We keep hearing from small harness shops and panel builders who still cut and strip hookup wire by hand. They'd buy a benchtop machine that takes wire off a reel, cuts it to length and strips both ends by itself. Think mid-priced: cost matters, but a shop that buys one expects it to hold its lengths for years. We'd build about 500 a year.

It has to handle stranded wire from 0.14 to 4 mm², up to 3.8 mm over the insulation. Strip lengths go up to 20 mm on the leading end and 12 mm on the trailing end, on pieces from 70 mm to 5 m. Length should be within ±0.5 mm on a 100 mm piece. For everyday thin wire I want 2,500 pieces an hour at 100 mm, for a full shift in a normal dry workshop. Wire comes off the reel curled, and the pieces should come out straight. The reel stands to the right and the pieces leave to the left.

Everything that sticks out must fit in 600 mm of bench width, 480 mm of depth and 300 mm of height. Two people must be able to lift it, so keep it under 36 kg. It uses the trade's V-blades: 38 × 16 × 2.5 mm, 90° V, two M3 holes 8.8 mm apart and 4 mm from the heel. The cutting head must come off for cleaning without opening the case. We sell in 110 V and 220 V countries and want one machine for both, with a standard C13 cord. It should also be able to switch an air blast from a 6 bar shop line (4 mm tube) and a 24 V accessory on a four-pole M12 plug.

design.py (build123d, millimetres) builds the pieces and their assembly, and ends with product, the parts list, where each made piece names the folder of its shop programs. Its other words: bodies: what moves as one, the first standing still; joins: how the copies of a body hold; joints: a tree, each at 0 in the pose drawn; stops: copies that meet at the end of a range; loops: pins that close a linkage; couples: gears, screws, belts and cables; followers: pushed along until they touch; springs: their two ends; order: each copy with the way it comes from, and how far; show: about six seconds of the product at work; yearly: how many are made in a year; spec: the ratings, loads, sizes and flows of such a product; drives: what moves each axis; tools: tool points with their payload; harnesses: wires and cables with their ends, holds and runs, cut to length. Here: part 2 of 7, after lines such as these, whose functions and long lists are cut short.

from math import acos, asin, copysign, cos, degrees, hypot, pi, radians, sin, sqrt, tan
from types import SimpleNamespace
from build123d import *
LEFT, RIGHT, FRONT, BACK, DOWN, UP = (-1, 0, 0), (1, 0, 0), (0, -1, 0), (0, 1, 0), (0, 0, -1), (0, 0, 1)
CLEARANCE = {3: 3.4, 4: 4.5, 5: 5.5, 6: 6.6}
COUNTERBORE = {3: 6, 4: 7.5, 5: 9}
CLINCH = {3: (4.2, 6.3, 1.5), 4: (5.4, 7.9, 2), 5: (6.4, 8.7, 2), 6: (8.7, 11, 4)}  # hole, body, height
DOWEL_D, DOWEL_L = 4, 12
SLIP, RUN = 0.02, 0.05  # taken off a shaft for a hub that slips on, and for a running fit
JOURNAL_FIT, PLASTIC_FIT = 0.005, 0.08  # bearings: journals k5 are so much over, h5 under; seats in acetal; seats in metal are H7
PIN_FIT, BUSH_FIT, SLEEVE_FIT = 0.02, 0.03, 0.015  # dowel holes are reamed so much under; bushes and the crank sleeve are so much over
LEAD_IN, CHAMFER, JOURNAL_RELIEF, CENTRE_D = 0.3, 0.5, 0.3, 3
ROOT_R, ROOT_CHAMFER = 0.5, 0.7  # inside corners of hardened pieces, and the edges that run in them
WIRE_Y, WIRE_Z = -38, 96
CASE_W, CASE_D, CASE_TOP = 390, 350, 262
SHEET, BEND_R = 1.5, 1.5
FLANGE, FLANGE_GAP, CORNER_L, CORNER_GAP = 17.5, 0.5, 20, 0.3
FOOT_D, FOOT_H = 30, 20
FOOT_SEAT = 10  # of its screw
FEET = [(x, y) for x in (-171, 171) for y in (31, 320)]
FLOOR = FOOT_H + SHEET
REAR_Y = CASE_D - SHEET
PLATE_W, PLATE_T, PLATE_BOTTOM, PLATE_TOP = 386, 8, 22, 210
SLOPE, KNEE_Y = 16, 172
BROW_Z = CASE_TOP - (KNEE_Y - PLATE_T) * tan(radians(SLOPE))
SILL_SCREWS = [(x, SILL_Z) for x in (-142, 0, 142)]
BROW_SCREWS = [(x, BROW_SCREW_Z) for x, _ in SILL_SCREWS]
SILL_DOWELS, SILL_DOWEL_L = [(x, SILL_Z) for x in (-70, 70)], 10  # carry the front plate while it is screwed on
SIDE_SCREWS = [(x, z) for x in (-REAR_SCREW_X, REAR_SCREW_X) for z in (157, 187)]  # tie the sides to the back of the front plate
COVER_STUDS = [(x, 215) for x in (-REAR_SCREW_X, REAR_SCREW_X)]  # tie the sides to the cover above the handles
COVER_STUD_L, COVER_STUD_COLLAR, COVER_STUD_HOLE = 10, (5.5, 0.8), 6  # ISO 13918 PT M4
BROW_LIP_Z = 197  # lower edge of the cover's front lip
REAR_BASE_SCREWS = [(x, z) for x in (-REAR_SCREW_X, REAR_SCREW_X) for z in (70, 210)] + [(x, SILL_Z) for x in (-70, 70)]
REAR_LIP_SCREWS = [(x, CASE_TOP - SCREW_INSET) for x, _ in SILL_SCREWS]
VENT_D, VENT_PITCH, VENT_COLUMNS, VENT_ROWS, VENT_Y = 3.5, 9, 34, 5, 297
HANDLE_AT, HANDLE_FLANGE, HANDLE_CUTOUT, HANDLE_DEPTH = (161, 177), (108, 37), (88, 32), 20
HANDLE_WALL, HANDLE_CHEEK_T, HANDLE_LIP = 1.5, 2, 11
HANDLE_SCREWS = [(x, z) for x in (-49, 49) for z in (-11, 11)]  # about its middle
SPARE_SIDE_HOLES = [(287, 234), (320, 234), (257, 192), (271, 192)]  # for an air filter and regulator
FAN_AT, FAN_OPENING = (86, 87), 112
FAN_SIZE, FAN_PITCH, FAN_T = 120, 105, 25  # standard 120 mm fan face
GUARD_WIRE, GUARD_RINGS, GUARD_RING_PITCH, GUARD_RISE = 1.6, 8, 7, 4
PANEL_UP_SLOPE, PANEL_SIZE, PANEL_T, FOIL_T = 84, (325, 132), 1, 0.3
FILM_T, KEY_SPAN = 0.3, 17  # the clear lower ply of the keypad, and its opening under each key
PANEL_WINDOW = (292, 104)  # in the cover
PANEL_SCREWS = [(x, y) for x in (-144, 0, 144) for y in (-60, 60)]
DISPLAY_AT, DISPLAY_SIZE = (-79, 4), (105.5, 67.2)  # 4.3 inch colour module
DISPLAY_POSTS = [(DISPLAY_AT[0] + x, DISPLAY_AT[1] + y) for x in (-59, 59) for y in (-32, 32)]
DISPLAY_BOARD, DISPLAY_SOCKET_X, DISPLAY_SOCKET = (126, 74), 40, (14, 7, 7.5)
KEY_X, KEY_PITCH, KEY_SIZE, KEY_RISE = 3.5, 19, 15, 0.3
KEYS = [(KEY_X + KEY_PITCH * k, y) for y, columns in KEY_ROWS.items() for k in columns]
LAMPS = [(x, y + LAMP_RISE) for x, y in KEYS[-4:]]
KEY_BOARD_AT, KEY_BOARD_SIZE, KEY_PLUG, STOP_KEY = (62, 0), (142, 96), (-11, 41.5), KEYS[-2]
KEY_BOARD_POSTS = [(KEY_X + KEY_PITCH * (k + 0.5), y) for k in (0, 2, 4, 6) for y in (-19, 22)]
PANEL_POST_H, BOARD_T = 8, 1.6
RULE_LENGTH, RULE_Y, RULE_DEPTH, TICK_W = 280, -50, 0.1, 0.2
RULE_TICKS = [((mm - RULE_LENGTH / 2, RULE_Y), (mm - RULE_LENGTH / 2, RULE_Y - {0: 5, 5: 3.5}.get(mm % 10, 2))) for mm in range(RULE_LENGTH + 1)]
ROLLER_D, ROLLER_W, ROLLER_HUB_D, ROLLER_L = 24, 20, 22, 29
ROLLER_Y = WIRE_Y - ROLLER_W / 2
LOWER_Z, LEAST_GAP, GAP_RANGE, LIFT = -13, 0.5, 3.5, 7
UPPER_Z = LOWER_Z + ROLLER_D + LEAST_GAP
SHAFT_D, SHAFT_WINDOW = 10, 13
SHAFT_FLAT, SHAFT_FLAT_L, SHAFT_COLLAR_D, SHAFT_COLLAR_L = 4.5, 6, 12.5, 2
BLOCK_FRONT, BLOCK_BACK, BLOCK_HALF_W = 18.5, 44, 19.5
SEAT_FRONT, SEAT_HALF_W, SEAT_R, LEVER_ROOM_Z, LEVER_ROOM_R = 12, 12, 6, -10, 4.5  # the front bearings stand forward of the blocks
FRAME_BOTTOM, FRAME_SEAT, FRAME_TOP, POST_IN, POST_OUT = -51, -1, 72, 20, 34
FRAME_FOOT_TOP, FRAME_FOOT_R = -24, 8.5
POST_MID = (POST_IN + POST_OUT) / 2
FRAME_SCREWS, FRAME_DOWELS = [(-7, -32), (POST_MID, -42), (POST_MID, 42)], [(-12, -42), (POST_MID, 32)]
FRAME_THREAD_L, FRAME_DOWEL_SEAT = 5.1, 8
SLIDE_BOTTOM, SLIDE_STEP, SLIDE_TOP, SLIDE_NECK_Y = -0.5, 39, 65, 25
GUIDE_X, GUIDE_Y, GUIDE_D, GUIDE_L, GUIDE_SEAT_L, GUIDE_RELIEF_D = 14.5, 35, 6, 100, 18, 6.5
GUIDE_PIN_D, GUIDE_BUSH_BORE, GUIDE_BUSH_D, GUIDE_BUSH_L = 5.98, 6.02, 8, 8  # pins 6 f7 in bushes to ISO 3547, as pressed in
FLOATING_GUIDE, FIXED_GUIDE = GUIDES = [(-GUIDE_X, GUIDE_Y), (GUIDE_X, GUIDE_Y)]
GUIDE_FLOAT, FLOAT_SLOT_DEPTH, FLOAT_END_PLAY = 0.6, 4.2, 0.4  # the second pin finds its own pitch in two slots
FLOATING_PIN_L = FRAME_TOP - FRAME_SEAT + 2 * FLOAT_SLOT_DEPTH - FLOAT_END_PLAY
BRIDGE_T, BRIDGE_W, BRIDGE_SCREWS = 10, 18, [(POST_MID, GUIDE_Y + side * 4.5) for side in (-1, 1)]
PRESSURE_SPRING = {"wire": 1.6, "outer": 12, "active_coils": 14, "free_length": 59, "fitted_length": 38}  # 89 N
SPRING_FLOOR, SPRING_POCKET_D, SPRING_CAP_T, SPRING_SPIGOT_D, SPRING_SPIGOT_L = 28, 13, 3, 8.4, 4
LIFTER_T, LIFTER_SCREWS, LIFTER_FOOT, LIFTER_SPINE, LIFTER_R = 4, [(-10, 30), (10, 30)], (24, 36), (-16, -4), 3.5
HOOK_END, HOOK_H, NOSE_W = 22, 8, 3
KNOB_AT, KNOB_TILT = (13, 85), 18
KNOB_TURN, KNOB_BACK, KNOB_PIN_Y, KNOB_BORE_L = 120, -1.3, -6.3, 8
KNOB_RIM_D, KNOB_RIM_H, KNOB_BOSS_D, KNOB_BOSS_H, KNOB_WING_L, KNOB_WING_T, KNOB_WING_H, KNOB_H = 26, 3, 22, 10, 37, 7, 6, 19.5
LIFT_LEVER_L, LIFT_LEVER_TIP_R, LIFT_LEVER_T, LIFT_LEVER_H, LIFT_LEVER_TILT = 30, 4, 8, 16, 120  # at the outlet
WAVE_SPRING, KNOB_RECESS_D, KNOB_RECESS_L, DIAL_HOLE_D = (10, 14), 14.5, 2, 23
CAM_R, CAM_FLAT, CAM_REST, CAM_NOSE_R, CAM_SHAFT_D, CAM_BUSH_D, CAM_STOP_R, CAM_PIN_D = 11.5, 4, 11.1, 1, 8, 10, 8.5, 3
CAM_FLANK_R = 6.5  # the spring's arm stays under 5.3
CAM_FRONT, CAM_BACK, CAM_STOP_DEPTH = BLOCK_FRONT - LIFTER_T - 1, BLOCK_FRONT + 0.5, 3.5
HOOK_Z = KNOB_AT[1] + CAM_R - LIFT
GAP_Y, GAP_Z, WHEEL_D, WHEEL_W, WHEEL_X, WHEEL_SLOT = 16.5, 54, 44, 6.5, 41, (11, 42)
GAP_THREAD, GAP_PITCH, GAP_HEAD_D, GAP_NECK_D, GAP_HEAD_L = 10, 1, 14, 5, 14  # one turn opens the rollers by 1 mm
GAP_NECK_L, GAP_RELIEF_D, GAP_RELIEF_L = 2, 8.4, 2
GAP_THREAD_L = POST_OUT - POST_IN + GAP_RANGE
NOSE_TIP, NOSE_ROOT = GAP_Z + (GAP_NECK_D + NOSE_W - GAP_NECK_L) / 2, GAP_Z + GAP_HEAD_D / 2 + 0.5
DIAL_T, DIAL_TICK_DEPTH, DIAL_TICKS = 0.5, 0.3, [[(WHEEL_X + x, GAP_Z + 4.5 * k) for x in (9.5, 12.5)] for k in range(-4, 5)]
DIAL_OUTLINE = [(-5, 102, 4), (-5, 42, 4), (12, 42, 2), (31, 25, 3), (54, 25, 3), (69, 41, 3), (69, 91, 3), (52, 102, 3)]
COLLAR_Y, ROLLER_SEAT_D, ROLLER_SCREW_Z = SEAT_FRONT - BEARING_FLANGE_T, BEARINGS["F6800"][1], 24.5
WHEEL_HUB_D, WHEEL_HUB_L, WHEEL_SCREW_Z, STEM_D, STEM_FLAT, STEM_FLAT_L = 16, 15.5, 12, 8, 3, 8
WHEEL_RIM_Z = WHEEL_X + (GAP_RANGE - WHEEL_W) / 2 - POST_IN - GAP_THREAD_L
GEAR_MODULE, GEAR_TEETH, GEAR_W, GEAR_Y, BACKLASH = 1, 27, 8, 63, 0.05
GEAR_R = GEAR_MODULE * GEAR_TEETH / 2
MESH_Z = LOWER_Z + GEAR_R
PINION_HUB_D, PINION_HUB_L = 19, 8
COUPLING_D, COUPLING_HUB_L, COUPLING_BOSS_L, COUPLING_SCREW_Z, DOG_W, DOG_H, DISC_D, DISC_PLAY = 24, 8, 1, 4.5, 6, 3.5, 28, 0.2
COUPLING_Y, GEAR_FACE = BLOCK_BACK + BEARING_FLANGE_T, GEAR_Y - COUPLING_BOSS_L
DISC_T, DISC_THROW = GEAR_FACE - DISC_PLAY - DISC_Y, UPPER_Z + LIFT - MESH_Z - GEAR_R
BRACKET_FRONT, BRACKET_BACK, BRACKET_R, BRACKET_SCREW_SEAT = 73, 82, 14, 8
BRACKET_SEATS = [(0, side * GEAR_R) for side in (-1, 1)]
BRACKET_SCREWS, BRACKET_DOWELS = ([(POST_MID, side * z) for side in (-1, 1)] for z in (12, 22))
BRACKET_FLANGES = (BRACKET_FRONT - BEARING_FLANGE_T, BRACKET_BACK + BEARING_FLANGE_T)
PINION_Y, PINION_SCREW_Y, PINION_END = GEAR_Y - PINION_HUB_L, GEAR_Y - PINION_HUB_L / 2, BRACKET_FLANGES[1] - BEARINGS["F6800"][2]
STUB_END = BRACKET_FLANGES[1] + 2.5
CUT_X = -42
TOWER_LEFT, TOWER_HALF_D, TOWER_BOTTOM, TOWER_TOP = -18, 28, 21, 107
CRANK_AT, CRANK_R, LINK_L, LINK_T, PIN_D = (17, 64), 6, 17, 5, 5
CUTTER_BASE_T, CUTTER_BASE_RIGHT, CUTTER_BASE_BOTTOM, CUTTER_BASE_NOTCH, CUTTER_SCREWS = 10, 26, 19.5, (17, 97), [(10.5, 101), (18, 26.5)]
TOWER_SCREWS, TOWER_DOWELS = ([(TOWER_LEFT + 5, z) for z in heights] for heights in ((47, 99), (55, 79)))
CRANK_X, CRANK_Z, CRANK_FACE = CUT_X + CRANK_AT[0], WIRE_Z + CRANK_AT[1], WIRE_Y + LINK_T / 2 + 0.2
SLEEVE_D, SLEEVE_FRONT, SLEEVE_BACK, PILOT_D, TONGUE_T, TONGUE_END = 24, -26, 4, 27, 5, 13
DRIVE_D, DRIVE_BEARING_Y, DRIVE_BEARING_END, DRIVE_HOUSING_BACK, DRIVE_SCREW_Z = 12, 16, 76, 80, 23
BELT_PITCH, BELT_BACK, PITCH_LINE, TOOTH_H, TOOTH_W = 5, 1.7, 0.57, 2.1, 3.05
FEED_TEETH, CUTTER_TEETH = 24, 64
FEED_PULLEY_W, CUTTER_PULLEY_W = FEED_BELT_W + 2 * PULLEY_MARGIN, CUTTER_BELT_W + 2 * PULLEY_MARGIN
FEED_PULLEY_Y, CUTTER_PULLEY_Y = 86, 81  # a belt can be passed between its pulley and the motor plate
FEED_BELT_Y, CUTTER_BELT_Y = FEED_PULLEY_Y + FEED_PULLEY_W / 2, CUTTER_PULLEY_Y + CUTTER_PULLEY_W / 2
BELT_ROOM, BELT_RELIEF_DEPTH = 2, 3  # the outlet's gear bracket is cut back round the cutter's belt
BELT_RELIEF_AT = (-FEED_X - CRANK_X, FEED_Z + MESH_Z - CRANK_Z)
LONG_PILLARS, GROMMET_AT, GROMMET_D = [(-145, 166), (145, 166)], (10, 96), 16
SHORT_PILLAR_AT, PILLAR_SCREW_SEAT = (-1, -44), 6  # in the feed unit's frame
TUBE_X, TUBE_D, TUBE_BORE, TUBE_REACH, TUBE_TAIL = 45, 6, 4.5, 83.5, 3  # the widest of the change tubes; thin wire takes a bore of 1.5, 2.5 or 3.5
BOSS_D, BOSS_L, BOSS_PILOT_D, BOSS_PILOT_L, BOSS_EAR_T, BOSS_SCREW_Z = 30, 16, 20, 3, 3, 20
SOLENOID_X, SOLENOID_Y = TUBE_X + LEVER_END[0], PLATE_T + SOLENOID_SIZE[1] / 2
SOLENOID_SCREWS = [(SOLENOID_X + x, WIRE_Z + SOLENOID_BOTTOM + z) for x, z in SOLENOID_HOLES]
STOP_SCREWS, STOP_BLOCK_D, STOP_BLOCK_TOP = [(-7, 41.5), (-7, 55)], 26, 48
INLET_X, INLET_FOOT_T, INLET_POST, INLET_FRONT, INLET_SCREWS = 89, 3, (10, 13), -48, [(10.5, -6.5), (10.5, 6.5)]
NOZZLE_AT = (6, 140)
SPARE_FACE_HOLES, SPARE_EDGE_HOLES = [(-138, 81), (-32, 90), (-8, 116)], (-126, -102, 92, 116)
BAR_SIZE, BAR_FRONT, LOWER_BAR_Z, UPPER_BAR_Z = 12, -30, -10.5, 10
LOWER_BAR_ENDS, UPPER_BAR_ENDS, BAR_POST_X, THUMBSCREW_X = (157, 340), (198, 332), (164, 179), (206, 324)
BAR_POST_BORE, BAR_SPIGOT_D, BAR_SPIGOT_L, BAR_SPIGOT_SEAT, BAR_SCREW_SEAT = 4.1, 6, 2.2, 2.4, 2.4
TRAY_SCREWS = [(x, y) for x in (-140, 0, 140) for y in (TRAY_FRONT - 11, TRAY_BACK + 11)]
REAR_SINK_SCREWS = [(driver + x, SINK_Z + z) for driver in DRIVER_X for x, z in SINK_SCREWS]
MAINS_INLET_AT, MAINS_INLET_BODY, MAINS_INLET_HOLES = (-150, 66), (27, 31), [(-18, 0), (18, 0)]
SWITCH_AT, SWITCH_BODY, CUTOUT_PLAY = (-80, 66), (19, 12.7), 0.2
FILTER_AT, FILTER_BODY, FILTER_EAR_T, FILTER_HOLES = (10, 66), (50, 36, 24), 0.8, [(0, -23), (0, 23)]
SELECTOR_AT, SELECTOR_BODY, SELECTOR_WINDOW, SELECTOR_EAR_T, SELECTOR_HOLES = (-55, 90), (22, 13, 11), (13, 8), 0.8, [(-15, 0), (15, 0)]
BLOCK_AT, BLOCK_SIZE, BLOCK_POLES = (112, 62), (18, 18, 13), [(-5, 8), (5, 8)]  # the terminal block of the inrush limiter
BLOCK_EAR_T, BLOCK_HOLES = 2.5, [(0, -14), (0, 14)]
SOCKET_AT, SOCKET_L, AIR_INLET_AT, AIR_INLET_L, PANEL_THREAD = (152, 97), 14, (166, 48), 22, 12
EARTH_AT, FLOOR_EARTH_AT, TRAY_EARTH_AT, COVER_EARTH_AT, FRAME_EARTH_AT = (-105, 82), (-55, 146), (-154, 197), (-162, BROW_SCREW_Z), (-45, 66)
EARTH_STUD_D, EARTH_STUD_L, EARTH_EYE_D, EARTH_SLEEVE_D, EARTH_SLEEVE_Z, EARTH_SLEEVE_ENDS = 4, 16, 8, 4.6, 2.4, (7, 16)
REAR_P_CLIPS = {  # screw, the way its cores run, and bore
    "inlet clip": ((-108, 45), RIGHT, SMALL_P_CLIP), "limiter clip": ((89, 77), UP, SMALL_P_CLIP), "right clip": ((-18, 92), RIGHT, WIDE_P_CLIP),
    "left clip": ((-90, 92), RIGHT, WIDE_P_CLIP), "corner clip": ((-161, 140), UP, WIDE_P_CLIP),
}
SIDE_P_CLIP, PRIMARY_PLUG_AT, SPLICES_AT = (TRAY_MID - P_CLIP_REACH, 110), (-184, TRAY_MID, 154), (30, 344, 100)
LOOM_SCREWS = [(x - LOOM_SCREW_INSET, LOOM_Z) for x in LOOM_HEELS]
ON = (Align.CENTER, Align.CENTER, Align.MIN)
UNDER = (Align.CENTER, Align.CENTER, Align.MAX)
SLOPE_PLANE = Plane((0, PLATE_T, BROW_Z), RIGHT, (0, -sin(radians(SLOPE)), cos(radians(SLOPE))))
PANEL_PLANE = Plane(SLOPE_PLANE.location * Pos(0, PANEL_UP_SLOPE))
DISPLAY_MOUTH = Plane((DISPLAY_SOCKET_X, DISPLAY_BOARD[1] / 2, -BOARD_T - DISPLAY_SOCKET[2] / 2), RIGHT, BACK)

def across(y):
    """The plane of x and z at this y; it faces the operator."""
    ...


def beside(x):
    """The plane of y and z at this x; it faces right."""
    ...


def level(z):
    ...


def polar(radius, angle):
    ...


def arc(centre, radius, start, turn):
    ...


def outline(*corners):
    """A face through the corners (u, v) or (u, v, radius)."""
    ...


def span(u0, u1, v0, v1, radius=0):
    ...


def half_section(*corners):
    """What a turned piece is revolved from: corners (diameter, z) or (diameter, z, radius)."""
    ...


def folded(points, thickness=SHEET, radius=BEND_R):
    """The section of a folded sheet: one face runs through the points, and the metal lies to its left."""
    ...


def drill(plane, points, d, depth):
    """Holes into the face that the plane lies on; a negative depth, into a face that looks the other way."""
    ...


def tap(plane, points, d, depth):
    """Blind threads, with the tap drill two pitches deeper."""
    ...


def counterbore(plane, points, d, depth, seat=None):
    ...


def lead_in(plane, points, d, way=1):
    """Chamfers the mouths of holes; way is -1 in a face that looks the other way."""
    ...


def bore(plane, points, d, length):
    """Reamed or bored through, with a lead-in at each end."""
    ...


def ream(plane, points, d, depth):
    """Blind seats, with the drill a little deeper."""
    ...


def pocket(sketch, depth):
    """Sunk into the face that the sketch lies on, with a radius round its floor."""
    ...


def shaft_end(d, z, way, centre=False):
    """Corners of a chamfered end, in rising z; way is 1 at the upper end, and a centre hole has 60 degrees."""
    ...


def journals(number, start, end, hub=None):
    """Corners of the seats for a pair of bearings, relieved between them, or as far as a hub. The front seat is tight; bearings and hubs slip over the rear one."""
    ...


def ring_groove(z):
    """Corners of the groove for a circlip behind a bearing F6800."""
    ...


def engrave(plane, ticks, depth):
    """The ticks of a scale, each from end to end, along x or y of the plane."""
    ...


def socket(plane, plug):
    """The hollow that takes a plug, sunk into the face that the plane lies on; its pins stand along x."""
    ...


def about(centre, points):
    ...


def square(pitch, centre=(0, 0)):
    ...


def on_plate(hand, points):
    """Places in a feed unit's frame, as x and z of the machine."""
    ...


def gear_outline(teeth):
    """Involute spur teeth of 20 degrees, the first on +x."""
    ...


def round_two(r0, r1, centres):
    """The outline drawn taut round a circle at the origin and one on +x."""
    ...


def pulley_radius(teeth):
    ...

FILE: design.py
# ---------------------------------------------------------------- case


def make_base():
    """Floor and both sides from one sheet, with flanges turned in all round."""
    half, bend, top, lap = CASE_W / 2, SHEET + BEND_R, CASE_TOP - SHEET, FLANGE / 2
    with BuildPart() as part:
        # the right half: floor, and the side up to its bends
        extrude(across(REAR_Y - bend) * folded([(0, FOOT_H), (half, FOOT_H), (half, top - bend)]), REAR_Y - PLATE_T - 2 * bend)
        # tongues that close the corners beside the cover's lips
        extrude(beside(half) * span(PLATE_T + SHEET + CORNER_GAP, CORNER_L, BROW_LIP_Z + 1, top - bend), -SHEET)
        extrude(beside(half) * span(REAR_Y - CORNER_L, REAR_Y - SHEET - CORNER_GAP, CASE_TOP - FLANGE + 1, top - bend), -SHEET)
        split(bisect_by=SLOPE_PLANE.offset(-SHEET - bend), keep=Keep.BOTTOM)
        # flanges under the cover
        extrude(across(REAR_Y - CORNER_L) * folded([(half, top - lap), (half, top), (half - FLANGE, top)]), REAR_Y - CORNER_L - KNEE_Y - 2)
        up_slope, slope_length = Plane(SLOPE_PLANE.location * across(CORNER_L).location), (KNEE_Y - PLATE_T) / cos(radians(SLOPE))
        extrude(up_slope * folded([(half, -SHEET - lap), (half, -SHEET), (half - FLANGE, -SHEET)]), CORNER_L + 2.5 - slope_length)
        # flanges behind the front plate and the rear cover
        start, reach = FOOT_H + bend + 1, half - FLANGE - FLANGE_GAP
        extrude(level(start) * folded([(half - FLANGE, PLATE_T), (half, PLATE_T), (half, PLATE_T + lap)]), BROW_LIP_Z - FLANGE_GAP - start)
        extrude(level(start) * folded([(half, REAR_Y - lap), (half, REAR_Y), (half - FLANGE, REAR_Y)]), CASE_TOP - FLANGE - FLANGE_GAP - start)
        extrude(beside(0) * folded([(PLATE_T, FOOT_H + FLANGE), (PLATE_T, FOOT_H), (PLATE_T + lap, FOOT_H)]), reach)
        extrude(beside(0) * folded([(REAR_Y - lap, FOOT_H), (REAR_Y, FOOT_H), (REAR_Y, FOOT_H + FLANGE)]), reach)
        with BuildSketch(beside(half)):
            with Locations(HANDLE_AT):
                RectangleRounded(*HANDLE_CUTOUT, 1)
        extrude(amount=-SHEET, mode=Mode.SUBTRACT)
        drill(beside(half), about(HANDLE_AT, HANDLE_SCREWS), CLEARANCE[4], SHEET)
        mirror(about=Plane.YZ)
        drill(beside(half), [FAN_AT], FAN_OPENING, SHEET)
        drill(beside(half), square(FAN_PITCH, FAN_AT), CLEARANCE[4], SHEET)
        drill(beside(half), SPARE_SIDE_HOLES, 4, SHEET)
        drill(beside(-half), [SIDE_P_CLIP], CLEARANCE[3], -SHEET)
        drill(level(FLOOR), FEET, CLINCH[5][0], SHEET)
        drill(level(FLOOR), TRAY_SCREWS, CLEARANCE[4], SHEET)
        drill(level(FLOOR), [FLOOR_EARTH_AT], EARTH_STUD_D, SHEET)
        drill(level(FLOOR), [(SOLENOID_X, SOLENOID_Y)], CLEARANCE[4], SHEET)  # for the key that aims the guide tube
        drill(across(PLATE_T), SILL_SCREWS, CLINCH[5][0], SHEET)
        drill(across(PLATE_T), SILL_DOWELS, DOWEL_D + CUTOUT_PLAY, SHEET)
        drill(across(PLATE_T), SIDE_SCREWS, CLEARANCE[4], SHEET)
        drill(level(top), COVER_STUDS, COVER_STUD_HOLE, SHEET)
        drill(across(REAR_Y), REAR_BASE_SCREWS, CLINCH[4][0], -SHEET)
    return part.part


def make_cover():
    with BuildPart() as part:
        section = folded([(REAR_Y, CASE_TOP - FLANGE), (REAR_Y, CASE_TOP), (KNEE_Y, CASE_TOP), (PLATE_T, BROW_Z), (PLATE_T, BROW_LIP_Z)])
        extrude(beside(0) * section, CASE_W / 2, both=True)
        with BuildSketch(PANEL_PLANE):
            RectangleRounded(*PANEL_WINDOW, 3)
        extrude(amount=-SHEET, mode=Mode.SUBTRACT)
        drill(PANEL_PLANE, PANEL_SCREWS, CLINCH[3][0], SHEET)
        drill(across(PLATE_T), BROW_SCREWS, CLINCH[5][0], SHEET)
        drill(across(PLATE_T), [COVER_EARTH_AT], EARTH_STUD_D, SHEET)
        drill(across(REAR_Y), REAR_LIP_SCREWS, CLINCH[4][0], -SHEET)
        with Locations((0, VENT_Y, CASE_TOP)), GridLocations(VENT_PITCH, VENT_PITCH, VENT_COLUMNS, VENT_ROWS):
            Hole(VENT_D / 2, SHEET)
    return part.part


def make_rear_cover():
    """Carries the heat sinks and the connections"""
    face = across(0)
    with BuildPart() as part:
        with BuildSketch(face):
            add(span(-PLATE_W / 2, PLATE_W / 2, PLATE_BOTTOM, CASE_TOP - 2, 3))
            for centre, (width, height), play in ((MAINS_INLET_AT, MAINS_INLET_BODY, 2 * CUTOUT_PLAY), (SWITCH_AT, SWITCH_BODY, CUTOUT_PLAY),
                                                  (SELECTOR_AT, SELECTOR_WINDOW, 2 * CUTOUT_PLAY)):
                with Locations(centre):
                    Rectangle(width + play, height + play, mode=Mode.SUBTRACT)
        extrude(amount=-SHEET)
        drill(face, REAR_BASE_SCREWS + REAR_LIP_SCREWS + REAR_SINK_SCREWS + LOOM_SCREWS, CLEARANCE[4], SHEET)
        drill(face, about(MAINS_INLET_AT, MAINS_INLET_HOLES) + about(FILTER_AT, FILTER_HOLES) + about(SELECTOR_AT, SELECTOR_HOLES), CLEARANCE[3], SHEET)
        drill(face, [*about(BLOCK_AT, BLOCK_HOLES), *[screw for screw, _, _ in REAR_P_CLIPS.values()]], CLEARANCE[3], SHEET)
        drill(face, [SOCKET_AT, AIR_INLET_AT], PANEL_THREAD + CUTOUT_PLAY, SHEET)
        drill(face, [EARTH_AT], EARTH_STUD_D, SHEET)
    return part.part


def make_front_plate():
    """Carries every mechanism."""
    face, back, posts = across(0), across(PLATE_T), [(x, WIRE_Z + LOWER_BAR_Z) for x in BAR_POST_X]
    with BuildPart() as part:
        extrude(face * span(-PLATE_W / 2, PLATE_W / 2, PLATE_BOTTOM, PLATE_TOP, 1), -PLATE_T)
        counterbore(face, SILL_SCREWS + BROW_SCREWS + LONG_PILLARS, 5, PLATE_T)
        tap(back, SIDE_SCREWS, 4, -FRAME_THREAD_L)
        ream(back, SILL_DOWELS, DOWEL_D - PIN_FIT, -SILL_DOWEL_L / 2)
        for hand in (1, -1):
            (lower, upper, wheel, knob) = on_plate(hand, [(0, LOWER_Z), (0, UPPER_Z + LIFT / 2), (WHEEL_X, GAP_Z), KNOB_AT])
            with BuildSketch(face):
                with Locations(upper):
                    SlotCenterToCenter(LIFT + 1, SHAFT_WINDOW, rotation=90)
                with Locations(wheel):
                    RectangleRounded(*WHEEL_SLOT, 1.5)
            extrude(amount=-PLATE_T, mode=Mode.SUBTRACT)
            drill(face, [lower], SHAFT_WINDOW, PLATE_T)
            bore(face, [knob], CAM_BUSH_D, PLATE_T)
            # the groove that ends the lift knob's turn, and the feed unit's seat
            with BuildSketch(back):
                SlotArc(arc(knob, CAM_STOP_R, 270, -KNOB_TURN), CAM_PIN_D + 0.2)
            extrude(amount=CAM_STOP_DEPTH, mode=Mode.SUBTRACT)
            tap(back, on_plate(hand, FRAME_SCREWS), 4, -FRAME_THREAD_L)
            ream(back, on_plate(hand, FRAME_DOWELS), DOWEL_D, FRAME_DOWEL_SEAT - DOWEL_L - 1)
        # cutter: pilot bore, its two screws, and those of the drive behind it
        bore(face, [(CRANK_X, CRANK_Z)], PILOT_D, PLATE_T)
        drill(face, [(CUT_X + x, WIRE_Z + z) for x, z in CUTTER_SCREWS], 5, PLATE_T)
        drill(face, [(CRANK_X, CRANK_Z + side * DRIVE_SCREW_Z) for side in (-1, 1)], 5, PLATE_T)
        # guide tube, its solenoid and stop
        bore(face, [(TUBE_X, WIRE_Z)], BOSS_PILOT_D, PLATE_T)
        drill(face, [(TUBE_X, WIRE_Z + side * BOSS_SCREW_Z) for side in (-1, 1)], 4, PLATE_T)
        counterbore(face, SOLENOID_SCREWS, 3, PLATE_T)
        drill(face, STOP_SCREWS + SPARE_FACE_HOLES, 3, PLATE_T)
        # inlet guide, straightener and the M5 air port
        drill(face, about((INLET_X, WIRE_Z), INLET_SCREWS) + posts, 4, PLATE_T)
        drill(face, posts, BAR_SPIGOT_D, BAR_SPIGOT_SEAT)
        drill(face, [NOZZLE_AT], 5, PLATE_T)
        tap(level(PLATE_TOP), [(x, PLATE_T / 2) for x in SPARE_EDGE_HOLES], 3, 7)
    return part.part


def make_foot():
    with BuildPart() as part:
        revolve(half_section((CLEARANCE[5], 0), (FOOT_D, 0), (FOOT_D - 6, -FOOT_H, 2), (12, -FOOT_H), (12, -FOOT_SEAT), (CLEARANCE[5], -FOOT_SEAT)))
    return part.part


def make_handle():
    """Recessed pull that is bolted to the side through a raised cheek at each end; z = 0 is the outside of the sheet."""
    length, height = (size - CUTOUT_PLAY for size in HANDLE_CUTOUT)
    (end, top), mouth = (size / 2 for size in HANDLE_FLANGE), length / 2 - HANDLE_WALL
    with BuildPart() as part:
        extrude(span(mouth, end, -top, top), HANDLE_CHEEK_T)
        chamfer(part.edges().group_by(Axis.Z)[-1], CHAMFER)
        extrude(span(0, mouth, -top, top), HANDLE_WALL)
        mirror(about=Plane.YZ)
        with BuildSketch():
            RectangleRounded(length, height, 1.5)
        extrude(amount=-HANDLE_DEPTH)
        drill(level(HANDLE_CHEEK_T), HANDLE_SCREWS, CLEARANCE[4], HANDLE_CHEEK_T)
        with BuildSketch(level(HANDLE_WALL)):
            RectangleRounded(2 * mouth, height - 2 * HANDLE_WALL, 1)
        extrude(amount=-HANDLE_DEPTH, mode=Mode.SUBTRACT)
        extrude(span(-mouth, mouth, top - HANDLE_LIP, top), HANDLE_WALL)  # the lip that the fingers lift by
    return part.part


def make_fan_frame():
    """z = 0 lies against the side; the motor and its struts are at the far end."""
    with BuildPart() as part:
        with BuildSketch():
            RectangleRounded(FAN_SIZE, FAN_SIZE, 6)
        extrude(amount=-FAN_T)
        with BuildSketch(level(-4)):
            Rectangle(FAN_SIZE, FAN_SIZE)
            Circle(FAN_SIZE / 2 + 2, mode=Mode.SUBTRACT)
            with Locations(*square(FAN_PITCH)):
                Circle(4.5, mode=Mode.SUBTRACT)  # the screws clamp through closed corners
        extrude(amount=8 - FAN_T, mode=Mode.SUBTRACT)
        drill(level(0), [(0, 0)], FAN_SIZE - 4, FAN_T)
        drill(level(0), square(FAN_PITCH), CLEARANCE[4], FAN_T)
        with BuildSketch(level(-FAN_T)):
            Circle(21)
            Rectangle(FAN_SIZE - 2, 5)
            Rectangle(5, FAN_SIZE - 2)
        extrude(amount=3)
        with Locations((0, 0, -FAN_T)):
            Cylinder(17, FAN_T - 5, align=ON)
    return part.part


def make_fan_rotor():
    with BuildPart() as part:
        with Locations((0, 0, -11.5)), PolarLocations(37, 7):
            Box(36, 26, 1.2, rotation=(38, 0, 0))
        with Locations((0, 0, -2)):
            Cylinder(23, 19, align=UNDER)
        drill(level(-4.9), [(0, 0)], 34.1, FAN_T)
    return part.part


def make_fan_guard():
    """Finger guard: rings welded under two wires that are bent to a V; z = 0 lies on the side."""
    r, eye, rim, top = GUARD_WIRE / 2, CLEARANCE[4] / 2 + GUARD_WIRE, GUARD_RINGS * GUARD_RING_PITCH, GUARD_RISE + 0.7 * GUARD_WIRE
    leg = [(FAN_PITCH / sqrt(2) - eye + r, r), (rim + 10, r), (rim + 4, top)]
    with BuildPart() as vee:
        with BuildLine() as path:
            FilletPolyline(*[(*polar(reach, 45), z) for reach, z in leg], (0, 0, top), *[(*polar(reach, 135), z) for reach, z in reversed(leg)], radius=5)
        with BuildSketch(Plane(path.line @ 0, z_dir=path.line % 0)):
            Circle(r - 0.05)
        sweep()
        with Locations(*[(side * FAN_PITCH / 2, FAN_PITCH / 2) for side in (-1, 1)]):
            Cylinder(eye, GUARD_WIRE, align=ON)
            Hole(CLEARANCE[4] / 2)
    with BuildPart() as part:
        with Locations((0, 0, GUARD_RISE)):
            for k in range(GUARD_RINGS):
                Torus(GUARD_RING_PITCH * (k + 1), r)
        with PolarLocations(0, 2):
            add(vee.part)
    return part.part


# ---------------------------------------------------------------- operating panel


def make_panel_plate():
    with BuildPart() as part:
        with BuildSketch():
            RectangleRounded(*PANEL_SIZE, 2)
            with Locations(DISPLAY_AT):
                Rectangle(DISPLAY_SIZE[0] + 1, DISPLAY_SIZE[1] + 1, mode=Mode.SUBTRACT)
        extrude(amount=PANEL_T)
        drill(level(PANEL_T), PANEL_SCREWS + LAMPS, CLEARANCE[3], PANEL_T)
        drill(level(PANEL_T), KEYS, 11, PANEL_T)  # for the stems of the key switches
        drill(level(PANEL_T), DISPLAY_POSTS + KEY_BOARD_POSTS, CLINCH[3][0], PANEL_T)
    return part.part


def emboss_keys(z, mode):
    """The pillows of the keys, in the foil's upper or lower face."""
    with BuildSketch(level(z), mode=Mode.PRIVATE) as pillows:
        with Locations(*KEYS):
            RectangleRounded(KEY_SIZE - FOIL_T + z, KEY_SIZE - FOIL_T + z, 2)
    extrude(pillows.sketch, KEY_RISE, taper=45, mode=mode)


def make_keypad_foil():
    """Polyester overlay with embossed keys, and a millimetre rule for checking cut pieces."""
    with BuildPart() as part:
        with BuildSketch():
            RectangleRounded(*PANEL_SIZE, 2)
            with Locations(DISPLAY_AT):
                RectangleRounded(*DISPLAY_SIZE, 2, mode=Mode.SUBTRACT)
        extrude(amount=FOIL_T)
        emboss_keys(FOIL_T, Mode.ADD)
        emboss_keys(0, Mode.SUBTRACT)
        drill(level(FOIL_T), PANEL_SCREWS, 6, FOIL_T)  # the screw heads bear on the plate
        drill(level(FOIL_T), LAMPS, 3, FOIL_T)
        engrave(level(FOIL_T), RULE_TICKS, RULE_DEPTH)
    return part.part


def make_window_film():
    """Clear ply under the keypad foil; it closes the windows of display and lamps"""
    with BuildPart() as part:
        with BuildSketch():
            RectangleRounded(*PANEL_SIZE, 2)
        extrude(amount=FILM_T)
        drill(level(FILM_T), PANEL_SCREWS, COUNTERBORE[3], FILM_T)
        drill(level(FILM_T), KEYS, KEY_SPAN, FILM_T)  # wider than the pillows, so that their rims can give
    return part.part


def make_display():
    """Colour module on its own board; z = 0 is the board's face, which lies on the posts."""
    with BuildPart() as part:
        Box(*DISPLAY_BOARD, BOARD_T, align=UNDER)
        Box(*DISPLAY_SIZE, PANEL_POST_H - 0.1, align=ON)
        drill(level(0), [(x - DISPLAY_AT[0], y - DISPLAY_AT[1]) for x, y in DISPLAY_POSTS], 3.2, BOARD_T)
        with Locations(DISPLAY_MOUTH.origin):
            Box(*DISPLAY_SOCKET, align=(Align.CENTER, Align.MAX, Align.CENTER))  # JST XH, side entry
        socket(DISPLAY_MOUTH, "JST XH 4")
    return part.part


def bare_board(size, holes):
    """Drawn without the parts that are soldered on"""
    with BuildPart() as part:
        with BuildSketch():
            RectangleRounded(*size, 2)
        extrude(amount=BOARD_T)
        drill(level(BOARD_T), holes, 3.2, BOARD_T)
    return part.part


def make_key_board():
    """23 key switches and four lamps"""
    return bare_board(KEY_BOARD_SIZE, [(x - KEY_BOARD_AT[0], y - KEY_BOARD_AT[1]) for x, y in KEY_BOARD_POSTS])


# ---------------------------------------------------------------- feed units


def mill_flat(radius, middle, length):
    """A flat for a set screw on the +x side of a shaft along z."""
    with Locations((radius, 0, middle)):
        Box(5, 12, length, align=(Align.MIN, Align.CENTER, Align.CENTER), mode=Mode.SUBTRACT)


def float_slot(z, way):
    """Holds an end of the floating pin across the line of the guides, and leaves it free along that line."""
    with BuildSketch(level(z), mode=Mode.PRIVATE) as slot:
        with Locations(FLOATING_GUIDE):
            SlotCenterToCenter(GUIDE_FLOAT, GUIDE_D + SLIP)
    extrude(slot.sketch, way * FLOAT_SLOT_DEPTH, mode=Mode.SUBTRACT)

def make_inlet_frame():
    """Fixed roller block, with the post for gear bracket, gap screw and bridge"""
    back = across(BLOCK_BACK)
    with BuildPart() as part:
        profile = outline((-BLOCK_HALF_W, FRAME_BOTTOM), (POST_OUT, FRAME_BOTTOM), (POST_OUT, FRAME_TOP), (POST_IN, FRAME_TOP),
                          (POST_IN, FRAME_SEAT), (-BLOCK_HALF_W, FRAME_SEAT))
        extrude(back * profile, BLOCK_BACK - PLATE_T)
        recess = outline((-POST_OUT, FRAME_FOOT_TOP), (POST_IN, FRAME_FOOT_TOP, FRAME_FOOT_R), (POST_IN, FRAME_SEAT), (-POST_OUT, FRAME_SEAT))
        extrude(across(SEAT_FRONT) * recess, SEAT_FRONT - PLATE_T, mode=Mode.SUBTRACT)
        lever_room = span(-POST_OUT, -SEAT_HALF_W, LEVER_ROOM_Z, -LEVER_ROOM_Z, LEVER_ROOM_R)
        extrude(across(BLOCK_FRONT) * lever_room, BLOCK_FRONT - PLATE_T, mode=Mode.SUBTRACT)
        bore(across(SEAT_FRONT), [(0, LOWER_Z)], ROLLER_SEAT_D, BLOCK_BACK - SEAT_FRONT)  # for a bearing F6800
        drill(level(FRAME_SEAT), [FIXED_GUIDE], GUIDE_PIN_D - PIN_FIT, GUIDE_SEAT_L)
        drill(level(FRAME_BOTTOM), [FIXED_GUIDE], GUIDE_RELIEF_D, FRAME_BOTTOM - FRAME_SEAT + GUIDE_SEAT_L)
        float_slot(FRAME_SEAT, -1)
        drill(back, FRAME_SCREWS, CLEARANCE[4], PLATE_T - BLOCK_BACK)
        ream(across(PLATE_T), FRAME_DOWELS, DOWEL_D - PIN_FIT, FRAME_DOWEL_SEAT)
        counterbore(across(PLATE_T), [SHORT_PILLAR_AT], 5, BLOCK_BACK - PLATE_T, PILLAR_SCREW_SEAT)
        tap(back, about((0, MESH_Z), BRACKET_SCREWS), 4, -12)
        ream(back, about((0, MESH_Z), BRACKET_DOWELS), DOWEL_D - PIN_FIT, -FRAME_DOWEL_SEAT)
        drill(beside(POST_OUT), [(GAP_Y, GAP_Z)], GAP_THREAD, POST_OUT - POST_IN)  # M10 x 1
        drill(level(FRAME_TOP), [(POST_MID, GAP_Y)], 4, FRAME_TOP - GAP_Z)
        tap(level(FRAME_TOP), BRIDGE_SCREWS, 4, 12)
    return part.part


def make_outlet_frame():
    with BuildPart() as part:
        add(make_inlet_frame())
        mirror(about=Plane.YZ, mode=Mode.REPLACE)
    return part.part


def make_roller_slide():
    """Moving roller block"""
    with BuildPart() as part:
        profile = outline((BLOCK_FRONT, SLIDE_BOTTOM), (BLOCK_BACK, SLIDE_BOTTOM), (BLOCK_BACK, SLIDE_TOP), (SLIDE_NECK_Y, SLIDE_TOP),
                          (SLIDE_NECK_Y, SLIDE_STEP), (BLOCK_FRONT, SLIDE_STEP))
        extrude(beside(0) * profile, BLOCK_HALF_W, both=True)
        boss = outline((-SEAT_HALF_W, SLIDE_BOTTOM), (SEAT_HALF_W, SLIDE_BOTTOM), *[(side * SEAT_HALF_W, UPPER_Z + SEAT_HALF_W, SEAT_R) for side in (1, -1)])
        extrude(across(BLOCK_FRONT) * boss, BLOCK_FRONT - SEAT_FRONT)
        bore(across(SEAT_FRONT), [(0, UPPER_Z)], ROLLER_SEAT_D, BLOCK_BACK - SEAT_FRONT)  # for two bearings F6800
        bore(level(SLIDE_TOP), GUIDES, GUIDE_BUSH_D, SLIDE_TOP - SLIDE_BOTTOM)
        drill(level(SLIDE_TOP), [(0, GUIDE_Y)], SPRING_POCKET_D, SLIDE_TOP - SPRING_FLOOR)
        tap(across(BLOCK_FRONT), LIFTER_SCREWS, 4, 9.5)
    return part.part


def make_guide_pin():
    return make_dowel(GUIDE_PIN_D, GUIDE_L)


def make_floating_pin():
    return make_dowel(GUIDE_PIN_D, FLOATING_PIN_L)


def make_spring_bridge():
    """Steadies the guide pins and takes the pressure screw. It is turned over for the outlet, so each face has a slot"""
    top = level(BRIDGE_T / 2)
    with BuildPart() as part:
        extrude(span(-BLOCK_HALF_W, POST_OUT, GUIDE_Y - BRIDGE_W / 2, GUIDE_Y + BRIDGE_W / 2, 1), BRIDGE_T / 2, both=True)
        bore(top, [FIXED_GUIDE], GUIDE_D, BRIDGE_T)
        for side in (-1, 1):
            float_slot(side * BRIDGE_T / 2, -side)
        drill(top, BRIDGE_SCREWS, CLEARANCE[4], BRIDGE_T)
        drill(top, [(0, GUIDE_Y)], 6, BRIDGE_T)
    return part.part


def make_spring_cap():
    rim = PRESSURE_SPRING["outer"]
    with BuildPart() as part:
        revolve(half_section(*shaft_end(SPRING_SPIGOT_D, -SPRING_SPIGOT_L, -1), (SPRING_SPIGOT_D, 0), (rim, 0), *shaft_end(rim, SPRING_CAP_T, 1)))
    return part.part


def lifter(nose_x):
    """Hangs the roller slide on the lift cam by its hook, and on the gap screw by its nose"""
    (back, throat), (sole, instep), top = LIFTER_SPINE, LIFTER_FOOT, HOOK_Z + HOOK_H
    root, arm_top = NOSE_W / 2 + NOSE_ROOT - NOSE_TIP, HOOK_Z - 2 * CAM_R - 0.5
    with BuildPart() as part:
        foot = [(back, sole, 2), (-back, sole, 2), (-back, instep, 2), (throat, instep, LIFTER_R)]
        nose = [(throat, NOSE_ROOT, LIFTER_R), (nose_x - root, NOSE_ROOT, LIFTER_R), (nose_x - NOSE_W / 2, NOSE_TIP), (nose_x + NOSE_W / 2, NOSE_TIP),
                (nose_x + root, NOSE_ROOT), (nose_x + root, arm_top, 1), (throat, arm_top, LIFTER_R)]
        hook = [(throat, HOOK_Z, LIFTER_R), (HOOK_END, HOOK_Z), (HOOK_END, top, 2), (back, top, 6)]
        extrude(across(BLOCK_FRONT) * outline(*foot, *nose, *hook), LIFTER_T)
        drill(across(BLOCK_FRONT), LIFTER_SCREWS, CLEARANCE[4], -LIFTER_T)
    return part.part


def make_inlet_lifter():
    return lifter(POST_IN - GAP_HEAD_L / 2)


def make_outlet_lifter():
    """Its gap screw backs out as the wheel is rolled up, so the nose starts further in."""
    return lifter(POST_IN - GAP_HEAD_L / 2 - GAP_RANGE)


def roller_shaft(seats, end, flats):
    slip, collar = SHAFT_D - SLIP, COLLAR_Y - SHAFT_COLLAR_L
    with BuildPart() as part:
        revolve(half_section(*shaft_end(slip, ROLLER_Y + 1, -1, centre=True), (slip, collar), (SHAFT_COLLAR_D, collar), (SHAFT_COLLAR_D, COLLAR_Y),
                             *seats, (slip, seats[-1][1]), *shaft_end(slip, end, 1, centre=True)))
        for middle in (ROLLER_Y + ROLLER_SCREW_Z, *flats):
            mill_flat(SHAFT_FLAT, middle, SHAFT_FLAT_L)
    return part.part


def make_lower_shaft():
    """Runs in the frame and in the gear bracket, close to the belt."""
    seats = journals("F6800", COLLAR_Y, BRACKET_FLANGES[1], hub=PINION_Y)
    return roller_shaft(seats, FEED_PULLEY_Y + FEED_PULLEY_W, [PINION_SCREW_Y, FEED_BELT_Y])


def make_upper_shaft():
    end = COUPLING_Y + COUPLING_HUB_L
    return roller_shaft(journals("F6800", COLLAR_Y, COUPLING_Y), end - LEAD_IN, [end - SHAFT_FLAT_L / 2])


def make_feed_roller():
    """Finely knurled where the wire runs. Knurls are drawn plain"""
    with BuildPart() as part:
        revolve(half_section(*shaft_end(ROLLER_D, 0, -1), (ROLLER_D, ROLLER_W), (ROLLER_HUB_D, ROLLER_W + 1), *shaft_end(ROLLER_HUB_D, ROLLER_L, 1)))
        bore(level(ROLLER_L), [(0, 0)], SHAFT_D, ROLLER_L)
        drill(beside(0), [(0, ROLLER_SCREW_Z)], 4, -ROLLER_D)
    return part.part


def gear_web():
    """Corners of the disc under the teeth, and of the collar behind it."""
    back = GEAR_Y + GEAR_W
    return [(COUPLING_D, GEAR_Y), (COUPLING_D, back), (SHAFT_COLLAR_D, back, ROOT_R)]


def make_roller_pinion():
    """Its boss bears on the inner ring of the rear bearing"""
    with BuildPart() as part:
        revolve(half_section(*shaft_end(PINION_HUB_D, PINION_Y, -1), (PINION_HUB_D, GEAR_Y, ROOT_R), *gear_web(),
                             (SHAFT_COLLAR_D, PINION_END), (0, PINION_END)))
        extrude(level(GEAR_Y) * gear_outline(GEAR_TEETH), GEAR_W, dir=UP)
        bore(level(PINION_END), [(0, 0)], SHAFT_D, PINION_END - PINION_Y)
        drill(beside(0), [(0, PINION_SCREW_Y)], 4, -PINION_HUB_D)
    return part.part


def mill_dog(z, way, root=0):
    """Cuts the end of a coupling half down to this face, all but a tongue along x."""
    tip, half = z + way * DOG_H, (DOG_W - RUN) / 2
    for side in (-1, 1):
        waste = outline((side * half, z, root), (side * COUPLING_D, z), (side * COUPLING_D, tip), (side * half, tip))
        extrude(beside(0) * waste, COUPLING_D, both=True, mode=Mode.SUBTRACT)


def make_coupling_gear():
    """Gear, stub shaft and the coupling's driving half in one"""
    (front, back), seat = BRACKET_FLANGES, SHAFT_D + JOURNAL_FIT
    with BuildPart() as part:
        stub = [(SHAFT_COLLAR_D, front), (seat, front), (seat, back), *ring_groove(back), *shaft_end(SHAFT_D - RUN, STUB_END, 1)]
        revolve(half_section(*shaft_end(COUPLING_D, GEAR_FACE - DOG_H, -1), *gear_web(), *stub))
        mill_dog(GEAR_FACE, -1, ROOT_R)
        extrude(level(GEAR_Y) * gear_outline(GEAR_TEETH), GEAR_W, dir=UP)
    return part.part


def make_coupling_disc():
    """Slides on both tongues, which stand at right angles"""
    with BuildPart() as part:
        Cylinder(DISC_D / 2, DISC_T, align=ON)
        Hole(SHAFT_D / 2)
        Box(2 * DISC_D, DOG_W, DOG_H, align=ON, mode=Mode.SUBTRACT)
        with Locations((0, 0, DISC_T)):
            Box(DOG_W, 2 * DISC_D, DOG_H, align=UNDER, mode=Mode.SUBTRACT)
        levels = part.edges().group_by(Axis.Z)
        chamfer(levels[0] + levels[-1], LEAD_IN)
    return part.part


def make_coupling_hub():
    """The driven half; its boss bears on the inner ring of the slide's rear bearing"""
    with BuildPart() as part:
        revolve(half_section(*shaft_end(COUPLING_D, COUPLING_BOSS_L, -1), *shaft_end(COUPLING_D, COUPLING_HUB_L + DOG_H, 1)))
        Cylinder(SHAFT_COLLAR_D / 2, COUPLING_BOSS_L, align=ON)
        mill_dog(COUPLING_HUB_L, 1)
        Hole(SHAFT_D / 2)
        lead_in(level(0), [(0, 0)], SHAFT_D, -1)
        drill(beside(0), [(0, COUPLING_SCREW_Z)], 4, -COUPLING_D)
    return part.part


def make_gear_bracket():
    """Holds both gears on their centres; drawn about the point where they mesh"""
    half, back = GEAR_R + BRACKET_R, across(BRACKET_BACK)
    with BuildPart() as part:
        wall = outline((-BRACKET_R, -half, BRACKET_R), (POST_OUT, -half), (POST_OUT, half), (-BRACKET_R, half, BRACKET_R))
        extrude(back * wall, BRACKET_BACK - BRACKET_FRONT)
        extrude(back * span(POST_IN, POST_OUT, -half, half), BRACKET_BACK - BLOCK_BACK)
        drill(back, [BELT_RELIEF_AT], 2 * (pulley_radius(CUTTER_TEETH) + BELT_BACK + BELT_ROOM), -BELT_RELIEF_DEPTH)
        bore(across(BRACKET_FRONT), BRACKET_SEATS, ROLLER_SEAT_D, BRACKET_BACK - BRACKET_FRONT)  # for three bearings F6800
        counterbore(back, BRACKET_SCREWS, 4, BLOCK_BACK - BRACKET_BACK, BRACKET_SCREW_SEAT)
        ream(across(BLOCK_BACK), BRACKET_DOWELS, DOWEL_D, DOWEL_L - FRAME_DOWEL_SEAT + 1)
    return part.part


def ring(inside, outside, length):
    with BuildPart() as part:
        Cylinder(outside / 2, length, align=ON)
        Hole(inside / 2)
    return part.part


def make_pulley_spacer():
    return ring(SHAFT_D + 0.1, SHAFT_COLLAR_D, FEED_PULLEY_Y - BRACKET_FLANGES[1])


def make_gap_screw():
    """Threaded stop, M10 x 1: the lifter's nose climbs the flank of its groove"""
    middle, neck, stem = -GAP_HEAD_L / 2, GAP_NECK_L / 2, STEM_D - SLIP
    mouth, run_out = neck + (GAP_HEAD_D - GAP_NECK_D) / 2, (GAP_THREAD - GAP_RELIEF_D) / 2
    with BuildPart() as part:
        head = [*shaft_end(GAP_HEAD_D, -GAP_HEAD_L, -1), (GAP_HEAD_D, middle - mouth), (GAP_NECK_D, middle - neck), (GAP_NECK_D, middle + neck),
                (GAP_HEAD_D, middle + mouth), (GAP_HEAD_D, 0)]
        screw = [(GAP_RELIEF_D, 0, ROOT_R), (GAP_RELIEF_D, GAP_RELIEF_L), (GAP_THREAD, GAP_RELIEF_L + run_out), (GAP_THREAD, GAP_THREAD_L - run_out),
                 (GAP_RELIEF_D, GAP_THREAD_L)]
        revolve(half_section(*head, *screw, (stem, GAP_THREAD_L), *shaft_end(stem, GAP_THREAD_L + WHEEL_HUB_L, 1)))
        mill_flat(STEM_FLAT, GAP_THREAD_L + WHEEL_SCREW_Z + 1, STEM_FLAT_L)
    return part.part


def make_gap_wheel():
    """Knurled thumbwheel."""
    with BuildPart() as part:
        with Locations((0, 0, WHEEL_RIM_Z)):
            Cylinder(WHEEL_D / 2, WHEEL_W, align=ON)
        chamfer(part.edges().filter_by(GeomType.CIRCLE), CHAMFER)
        Cylinder(WHEEL_HUB_D / 2, WHEEL_HUB_L, align=ON)  # hub
        bore(level(WHEEL_HUB_L), [(0, 0)], STEM_D, WHEEL_HUB_L)
        drill(beside(0), [(0, WHEEL_SCREW_Z)], 4, -WHEEL_HUB_D)
    return part.part


def make_lift_cam():
    """Cam and shaft in one. The deep flat lets the roller down, the round flank lifts it, and a shallow flat past the nose holds it up"""
    shaft, nose = CAM_SHAFT_D - RUN, -CAM_REST * tan(radians(KNOB_TURN - 90) / 2)
    with BuildPart() as part:
        revolve(half_section(*shaft_end(shaft, KNOB_PIN_Y - 2.8, -1), (shaft, PLATE_T, ROOT_R), (2 * CAM_R, PLATE_T), (2 * CAM_R, CAM_BACK), (0, CAM_BACK)))
        with BuildSketch(level(CAM_BACK), mode=Mode.PRIVATE) as flats:
            Circle(3 * CAM_R)
            add(outline((nose, -CAM_REST, CAM_NOSE_R), (CAM_FLAT, -CAM_REST, CAM_FLANK_R), (CAM_FLAT, CAM_REST, CAM_FLANK_R),
                        (nose, CAM_REST, CAM_NOSE_R), (CAM_REST / cos(radians(KNOB_TURN)), 0)), mode=Mode.SUBTRACT)
        pocket(flats.sketch, CAM_BACK - CAM_FRONT)
        drill(level(CAM_BACK), [(-CAM_STOP_R, 0)], CAM_PIN_D - PIN_FIT, CAM_BACK - PLATE_T)
        drill(beside(CAM_SHAFT_D / 2), [(0, KNOB_PIN_Y)], CAM_PIN_D - PIN_FIT, CAM_SHAFT_D)
    return part.part


def seat_cam_shaft(tilt):
    """The recess for the wave spring that keeps a knob set, its bore, and the hole of its cross pin"""
    drill(level(0), [(0, 0)], KNOB_RECESS_D, -KNOB_RECESS_L)
    ream(level(KNOB_RECESS_L), [(0, 0)], CAM_SHAFT_D, KNOB_RECESS_L - KNOB_BORE_L)
    drill(Plane(Rot(0, 0, tilt) * across(-KNOB_RIM_D).location), [(0, KNOB_BACK - KNOB_PIN_Y)], CAM_PIN_D - PIN_FIT, 2 * KNOB_RIM_D)


def make_lift_knob():
    """A turned mushroom, cut away on both sides to leave the wing."""
    neck = KNOB_BOSS_D - 2
    with BuildPart() as part:
        boss = [(0, 0), (KNOB_RIM_D, 0), (KNOB_RIM_D, KNOB_RIM_H - CHAMFER), (KNOB_RIM_D - 2 * CHAMFER, KNOB_RIM_H), (KNOB_BOSS_D, KNOB_RIM_H),
                (KNOB_BOSS_D, KNOB_BOSS_H - 2), (neck, KNOB_BOSS_H - 1), (neck, KNOB_BOSS_H + 1)]
        revolve(half_section(*boss, (KNOB_WING_L, KNOB_H - KNOB_WING_H, 1), (KNOB_WING_L, KNOB_H, 1.5), (0, KNOB_H)))  # round wing tips
        with BuildSketch(level(KNOB_BOSS_H)):
            Circle(KNOB_WING_L)
            Rectangle(3 * KNOB_WING_L, KNOB_WING_T, mode=Mode.SUBTRACT)
        extrude(amount=KNOB_H, mode=Mode.SUBTRACT)
        seat_cam_shaft(KNOB_TILT)
    return part.part


def make_lift_lever():
    """Takes the knob's place beside the cutter, and swings on the side away from it"""
    with BuildPart() as part:
        Cylinder(KNOB_RIM_D / 2, LIFT_LEVER_H - LIFT_LEVER_T, align=ON)
        extrude(level(LIFT_LEVER_H) * round_two(KNOB_RIM_D / 2, LIFT_LEVER_TIP_R, LIFT_LEVER_L), LIFT_LEVER_T, dir=DOWN)
        chamfer(part.edges().group_by(Axis.Z)[-1], CHAMFER)
        seat_cam_shaft(LIFT_LEVER_TILT)
    return part.part


def make_inlet_dial():
    """Overlay round knob and thumbwheel, with the scale of the roller gap."""
    with BuildPart() as part:
        with BuildSketch(across(0)):
            add(outline(*DIAL_OUTLINE))
            with Locations(KNOB_AT):
                Circle(DIAL_HOLE_D / 2, mode=Mode.SUBTRACT)
            with Locations((WHEEL_X, GAP_Z)):
                RectangleRounded(*WHEEL_SLOT, 1.5, mode=Mode.SUBTRACT)
        extrude(amount=DIAL_T)
        engrave(across(-DIAL_T), DIAL_TICKS, DIAL_TICK_DEPTH)
    return part.part


def make_outlet_dial():
    with BuildPart() as part:
        add(make_inlet_dial())
        mirror(about=Plane.YZ, mode=Mode.REPLACE)
    return part.part


# ---------------------------------------------------------------- cutter


def make_cutter_base():
    """The flange by which the cutter unscrews as a unit."""
    face, (notch_x, notch_z), right, bottom = across(TOWER_HALF_D), CUTTER_BASE_NOTCH, CUTTER_BASE_RIGHT, CUTTER_BASE_BOTTOM
    with BuildPart() as part:
        with BuildSketch(face) as sketch:
            add(outline((TOWER_LEFT, bottom + 5), (TOWER_LEFT + 5, bottom), (right, bottom, 2), (right, notch_z, 2), (notch_x, notch_z, 4.5),
                        (notch_x, TOWER_TOP, 2), (TOWER_LEFT, TOWER_TOP)))
            with Locations(CRANK_AT):
                Circle(SLEEVE_D / 2 + 3)
            fillet(sketch.vertices().filter_by(lambda v: abs(v.X - right) < 0.1).sort_by_distance((*CRANK_AT, 0))[:2], 4.5)
        extrude(amount=-CUTTER_BASE_T)
        bore(face, [CRANK_AT], SLEEVE_D, CUTTER_BASE_T)
        bore(face, TOWER_DOWELS, DOWEL_D, CUTTER_BASE_T)
        counterbore(face, CUTTER_SCREWS, 5, CUTTER_BASE_T)
        counterbore(across(TOWER_HALF_D + CUTTER_BASE_T), TOWER_SCREWS, 4, -CUTTER_BASE_T)
    return part.part
